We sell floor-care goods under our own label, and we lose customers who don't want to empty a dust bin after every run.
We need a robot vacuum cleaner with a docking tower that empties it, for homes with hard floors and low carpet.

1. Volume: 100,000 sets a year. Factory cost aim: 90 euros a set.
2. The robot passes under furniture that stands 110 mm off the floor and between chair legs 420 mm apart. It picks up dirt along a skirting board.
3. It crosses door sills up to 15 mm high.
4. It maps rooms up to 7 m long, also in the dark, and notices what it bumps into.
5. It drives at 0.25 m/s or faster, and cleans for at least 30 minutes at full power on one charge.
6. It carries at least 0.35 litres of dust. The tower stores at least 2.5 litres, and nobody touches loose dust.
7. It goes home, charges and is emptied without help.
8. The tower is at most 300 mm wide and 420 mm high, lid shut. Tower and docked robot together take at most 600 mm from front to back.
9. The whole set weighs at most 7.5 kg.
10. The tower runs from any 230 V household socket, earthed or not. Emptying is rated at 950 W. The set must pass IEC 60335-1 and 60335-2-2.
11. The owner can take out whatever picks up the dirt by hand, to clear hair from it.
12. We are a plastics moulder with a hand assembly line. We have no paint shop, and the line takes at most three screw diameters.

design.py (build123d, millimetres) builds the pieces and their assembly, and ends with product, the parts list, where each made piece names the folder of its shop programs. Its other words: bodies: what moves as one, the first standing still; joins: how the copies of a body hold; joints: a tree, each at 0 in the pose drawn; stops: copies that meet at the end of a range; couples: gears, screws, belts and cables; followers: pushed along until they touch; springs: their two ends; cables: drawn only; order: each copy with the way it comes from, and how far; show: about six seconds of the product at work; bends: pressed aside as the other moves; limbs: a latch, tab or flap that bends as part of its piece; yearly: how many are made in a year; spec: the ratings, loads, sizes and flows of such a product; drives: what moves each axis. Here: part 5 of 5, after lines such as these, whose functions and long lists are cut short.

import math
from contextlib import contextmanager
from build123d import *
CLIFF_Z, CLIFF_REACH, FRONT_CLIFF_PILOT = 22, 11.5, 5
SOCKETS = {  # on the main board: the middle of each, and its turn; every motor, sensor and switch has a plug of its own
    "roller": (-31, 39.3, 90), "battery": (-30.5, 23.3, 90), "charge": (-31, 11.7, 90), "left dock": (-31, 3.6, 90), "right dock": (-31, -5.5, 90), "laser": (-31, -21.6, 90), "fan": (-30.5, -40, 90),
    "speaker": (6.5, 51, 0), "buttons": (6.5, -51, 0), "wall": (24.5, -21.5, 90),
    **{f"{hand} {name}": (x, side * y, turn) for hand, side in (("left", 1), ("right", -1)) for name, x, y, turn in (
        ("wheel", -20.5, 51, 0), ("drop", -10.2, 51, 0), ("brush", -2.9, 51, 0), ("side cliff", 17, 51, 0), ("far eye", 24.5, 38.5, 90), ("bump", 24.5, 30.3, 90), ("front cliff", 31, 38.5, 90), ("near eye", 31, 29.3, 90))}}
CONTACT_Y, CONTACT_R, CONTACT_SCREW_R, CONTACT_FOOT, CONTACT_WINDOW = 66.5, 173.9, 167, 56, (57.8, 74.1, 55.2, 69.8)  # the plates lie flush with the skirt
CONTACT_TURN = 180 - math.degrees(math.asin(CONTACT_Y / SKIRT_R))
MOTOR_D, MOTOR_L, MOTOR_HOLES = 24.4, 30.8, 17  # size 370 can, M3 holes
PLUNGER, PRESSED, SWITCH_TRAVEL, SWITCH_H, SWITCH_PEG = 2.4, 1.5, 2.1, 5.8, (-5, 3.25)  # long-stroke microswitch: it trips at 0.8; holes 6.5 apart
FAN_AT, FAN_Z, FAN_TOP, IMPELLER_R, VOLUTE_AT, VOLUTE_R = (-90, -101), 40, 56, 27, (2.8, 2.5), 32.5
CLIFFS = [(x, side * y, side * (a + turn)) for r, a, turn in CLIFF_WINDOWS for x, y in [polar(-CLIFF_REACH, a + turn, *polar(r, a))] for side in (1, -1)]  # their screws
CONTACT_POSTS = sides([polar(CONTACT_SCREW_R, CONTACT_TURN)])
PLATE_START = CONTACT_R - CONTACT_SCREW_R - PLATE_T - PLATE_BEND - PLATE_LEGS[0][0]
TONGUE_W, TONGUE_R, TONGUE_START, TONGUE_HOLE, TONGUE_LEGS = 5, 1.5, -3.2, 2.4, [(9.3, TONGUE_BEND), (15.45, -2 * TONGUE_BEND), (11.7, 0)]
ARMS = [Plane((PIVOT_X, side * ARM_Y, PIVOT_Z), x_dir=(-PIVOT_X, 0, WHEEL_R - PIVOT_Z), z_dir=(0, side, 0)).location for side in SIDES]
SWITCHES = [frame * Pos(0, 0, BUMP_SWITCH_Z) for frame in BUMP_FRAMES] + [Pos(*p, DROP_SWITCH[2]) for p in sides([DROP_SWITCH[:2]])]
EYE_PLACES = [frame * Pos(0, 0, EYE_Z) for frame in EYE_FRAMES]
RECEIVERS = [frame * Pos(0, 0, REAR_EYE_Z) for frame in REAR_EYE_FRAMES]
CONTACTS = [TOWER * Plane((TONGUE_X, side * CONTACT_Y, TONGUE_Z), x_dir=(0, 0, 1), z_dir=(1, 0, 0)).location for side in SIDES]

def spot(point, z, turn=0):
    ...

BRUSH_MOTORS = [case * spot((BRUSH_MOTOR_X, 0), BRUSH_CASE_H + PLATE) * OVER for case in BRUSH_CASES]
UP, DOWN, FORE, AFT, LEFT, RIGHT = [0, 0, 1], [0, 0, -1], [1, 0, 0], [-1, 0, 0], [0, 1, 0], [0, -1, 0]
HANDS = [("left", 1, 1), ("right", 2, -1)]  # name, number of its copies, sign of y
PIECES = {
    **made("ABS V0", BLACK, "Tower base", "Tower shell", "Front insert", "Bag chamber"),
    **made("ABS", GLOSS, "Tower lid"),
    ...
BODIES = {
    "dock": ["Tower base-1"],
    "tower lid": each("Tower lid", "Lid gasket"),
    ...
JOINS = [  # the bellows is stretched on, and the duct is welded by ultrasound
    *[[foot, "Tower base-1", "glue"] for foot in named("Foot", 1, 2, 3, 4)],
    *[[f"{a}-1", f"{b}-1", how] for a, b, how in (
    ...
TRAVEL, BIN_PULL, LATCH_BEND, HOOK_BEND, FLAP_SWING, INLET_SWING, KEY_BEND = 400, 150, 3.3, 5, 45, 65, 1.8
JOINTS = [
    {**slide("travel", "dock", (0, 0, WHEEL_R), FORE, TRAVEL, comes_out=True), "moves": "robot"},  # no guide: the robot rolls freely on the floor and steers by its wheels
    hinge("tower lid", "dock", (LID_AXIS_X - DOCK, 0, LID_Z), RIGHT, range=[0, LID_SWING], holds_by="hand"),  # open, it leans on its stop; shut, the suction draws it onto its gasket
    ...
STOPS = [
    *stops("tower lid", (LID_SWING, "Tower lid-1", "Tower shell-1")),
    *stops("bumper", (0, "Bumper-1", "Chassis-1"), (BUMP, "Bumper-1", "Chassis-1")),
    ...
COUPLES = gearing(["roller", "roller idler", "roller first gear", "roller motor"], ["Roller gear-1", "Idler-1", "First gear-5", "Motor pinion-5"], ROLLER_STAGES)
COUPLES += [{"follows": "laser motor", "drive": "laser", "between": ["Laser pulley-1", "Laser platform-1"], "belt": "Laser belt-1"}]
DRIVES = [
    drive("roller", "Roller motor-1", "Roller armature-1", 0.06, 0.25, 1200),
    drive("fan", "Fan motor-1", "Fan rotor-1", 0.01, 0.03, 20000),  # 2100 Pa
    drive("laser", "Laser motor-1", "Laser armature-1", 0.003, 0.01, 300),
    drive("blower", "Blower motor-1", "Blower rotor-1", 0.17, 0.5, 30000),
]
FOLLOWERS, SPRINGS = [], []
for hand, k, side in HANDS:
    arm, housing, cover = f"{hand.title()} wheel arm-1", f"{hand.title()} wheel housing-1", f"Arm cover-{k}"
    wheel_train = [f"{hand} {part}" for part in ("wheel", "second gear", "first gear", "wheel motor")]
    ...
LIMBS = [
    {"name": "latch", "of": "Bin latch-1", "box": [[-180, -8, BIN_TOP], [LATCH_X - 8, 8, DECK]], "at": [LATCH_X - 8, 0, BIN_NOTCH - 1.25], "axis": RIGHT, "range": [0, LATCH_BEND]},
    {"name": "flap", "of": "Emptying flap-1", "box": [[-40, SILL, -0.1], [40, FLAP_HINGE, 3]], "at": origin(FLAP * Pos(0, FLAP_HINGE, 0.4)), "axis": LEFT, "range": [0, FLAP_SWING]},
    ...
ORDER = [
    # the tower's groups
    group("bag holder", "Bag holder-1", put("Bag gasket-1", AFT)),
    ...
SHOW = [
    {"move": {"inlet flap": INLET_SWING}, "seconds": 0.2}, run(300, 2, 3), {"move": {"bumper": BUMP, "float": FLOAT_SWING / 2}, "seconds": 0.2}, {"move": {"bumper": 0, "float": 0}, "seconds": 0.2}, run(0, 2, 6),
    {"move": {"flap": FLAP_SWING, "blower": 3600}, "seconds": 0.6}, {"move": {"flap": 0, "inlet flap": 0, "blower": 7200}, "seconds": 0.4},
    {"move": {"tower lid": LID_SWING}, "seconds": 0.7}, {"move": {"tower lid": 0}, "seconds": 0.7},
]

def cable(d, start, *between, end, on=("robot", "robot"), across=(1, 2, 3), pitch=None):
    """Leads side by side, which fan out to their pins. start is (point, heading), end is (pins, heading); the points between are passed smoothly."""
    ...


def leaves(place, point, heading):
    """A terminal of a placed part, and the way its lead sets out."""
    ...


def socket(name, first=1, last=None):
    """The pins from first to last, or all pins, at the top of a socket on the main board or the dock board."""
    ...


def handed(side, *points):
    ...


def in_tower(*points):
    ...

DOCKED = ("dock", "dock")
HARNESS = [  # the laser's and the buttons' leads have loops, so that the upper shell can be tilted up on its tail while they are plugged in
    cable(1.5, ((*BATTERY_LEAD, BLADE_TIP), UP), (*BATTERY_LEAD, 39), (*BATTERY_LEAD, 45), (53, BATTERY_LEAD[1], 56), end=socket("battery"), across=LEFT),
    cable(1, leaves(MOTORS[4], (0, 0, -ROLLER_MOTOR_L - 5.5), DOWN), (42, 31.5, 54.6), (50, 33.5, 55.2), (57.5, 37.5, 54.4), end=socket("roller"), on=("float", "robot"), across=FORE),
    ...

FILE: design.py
for hand, k, side in HANDS:
    near, far = EYE_PLACES[3 if side > 0 else 2], EYE_PLACES[4 if side > 0 else 1]
    cliffs = [spot((x, y), CLIFF_Z, turn) for x, y, turn in CLIFFS[k - 1::2]]
    HARNESS += [
        cable(0.9, leaves(ARMS[k - 1], (0, 0, -MOTOR_L - 5.5), DOWN), *handed(side, (57, 80, 33), (61, 73, 45), (67, 62, 54.5)), end=socket(f"{hand} wheel"), on=(f"{hand} arm", "robot"), across=FORE),
        cable(0.8, leaves(SWITCHES[k + 1], (-3.2, -side * 6.4, 3), (0, -side, 0)), *handed(side, (43, 112, 63.5), (57, 102, 63), (69, 86, 55.5), (80, 60, 54)), end=socket(f"{hand} drop")),
        cable(1, leaves(BRUSH_MOTORS[k - 1], (-4, 0, -19.5), DOWN), *handed(side, (96.5, 72, 62), (92.5, 57, 58)), end=socket(f"{hand} brush")),
        cable(0.8, leaves(cliffs[0], (CLIFF_REACH - 5, 0, 7), UP), *handed(side, (150, 38, 38), (139, 40, 46), (131, 39, 54)), end=socket(f"{hand} front cliff")),
        cable(0.8, leaves(cliffs[1], (CLIFF_REACH, 0, 7), UP), *handed(side, (93, 124, 48), (105, 98, 58), (110, 62, 58)), end=socket(f"{hand} side cliff")),
        cable(0.8, leaves(SWITCHES[k - 1], (-3, -side * 5, SWITCH_H), UP), *handed(side, (118, 102, 50), (120, 72, 56), (115, 40, 57)), end=socket(f"{hand} bump")),
        cable(0.8, leaves(near, (4, -side * 4.8, 8), AFT), *handed(side, (141, 26, 53.5), (131, 28, 53.5)), end=socket(f"{hand} near eye")),
        cable(0.8, leaves(far, (4, -side * 4.8, 8), AFT), *handed(side, (127, 72, 54.5), (123, 58, 56), (120, 45, 54.5)), end=socket(f"{hand} far eye")),
        cable(1.3, leaves(spot(CONTACT_POSTS[k - 1], CONTACT_FOOT, side * CONTACT_TURN), (PLATE_START, 0, -0.3), AFT),
              *handed(side, (-136, 58.5, 56), (-44, 59.5, 57), (-26, 49, 56.5), (-17, 22, 55.5), (4, 8, 54.5)), (36, 9 + 3 * side, 54.5), (55, 11.7 - side, 54.2), end=socket("charge", k, k)),
        cable(0.8, leaves(RECEIVERS[k - 1], (4, side * 4.8, 7), AFT), *handed(side, (-116, 82, 65), (-92, 64, 62), (-44, 61.5, 61), (-23, 52, 59), (-14, 24, 57.5), (6, 10, 56), (40, 5.5, 55.5)),
              (56, SOCKETS[f"{hand} dock"][1], 54.5), end=socket(f"{hand} dock")),
        cable(1.4, leaves(CONTACTS[k - 1], (TONGUE_START + 0.7, 0, 0), DOWN), *in_tower(*handed(side, (68, 66.5, 44.6), (58, 72, 54), (57, 80, 85), (58, 80, 150), (60, 45, 200)), (56, 29 + 2 * side, 250)),
              end=socket("contacts", k, k), on=DOCKED),
    ]

product = {
    "name": "Laser robot vacuum with self-emptying tower",
    "yearly": 100000,
    "pieces": PIECES, "bodies": BODIES, "joins": JOINS, "joints": JOINTS, "stops": STOPS, "couples": COUPLES, "followers": FOLLOWERS, "limbs": LIMBS, "springs": SPRINGS, "drives": DRIVES,
    "bends": [["Bumper spring-1", "Bumper-1"], ["Bellows-1", "Roller housing-1"], ["Mouth seal-1", "Bin-1"], ["Mouth seal-1", "Bin lid-1"]],
    "cables": [lead for leads in HARNESS for lead in leads], "order": ORDER, "show": SHOW,
    "spec": {"grams": 6600, "volts": 230, "watts": 950,
             "flows": [{"of": "air", "in": [-14, 0, 9], "out": [FAN_AT[0] + 24, FAN_AT[1] - 38, FAN_Z + 9], "open": {"inlet flap": INLET_SWING}, "bore": 10}]},
}
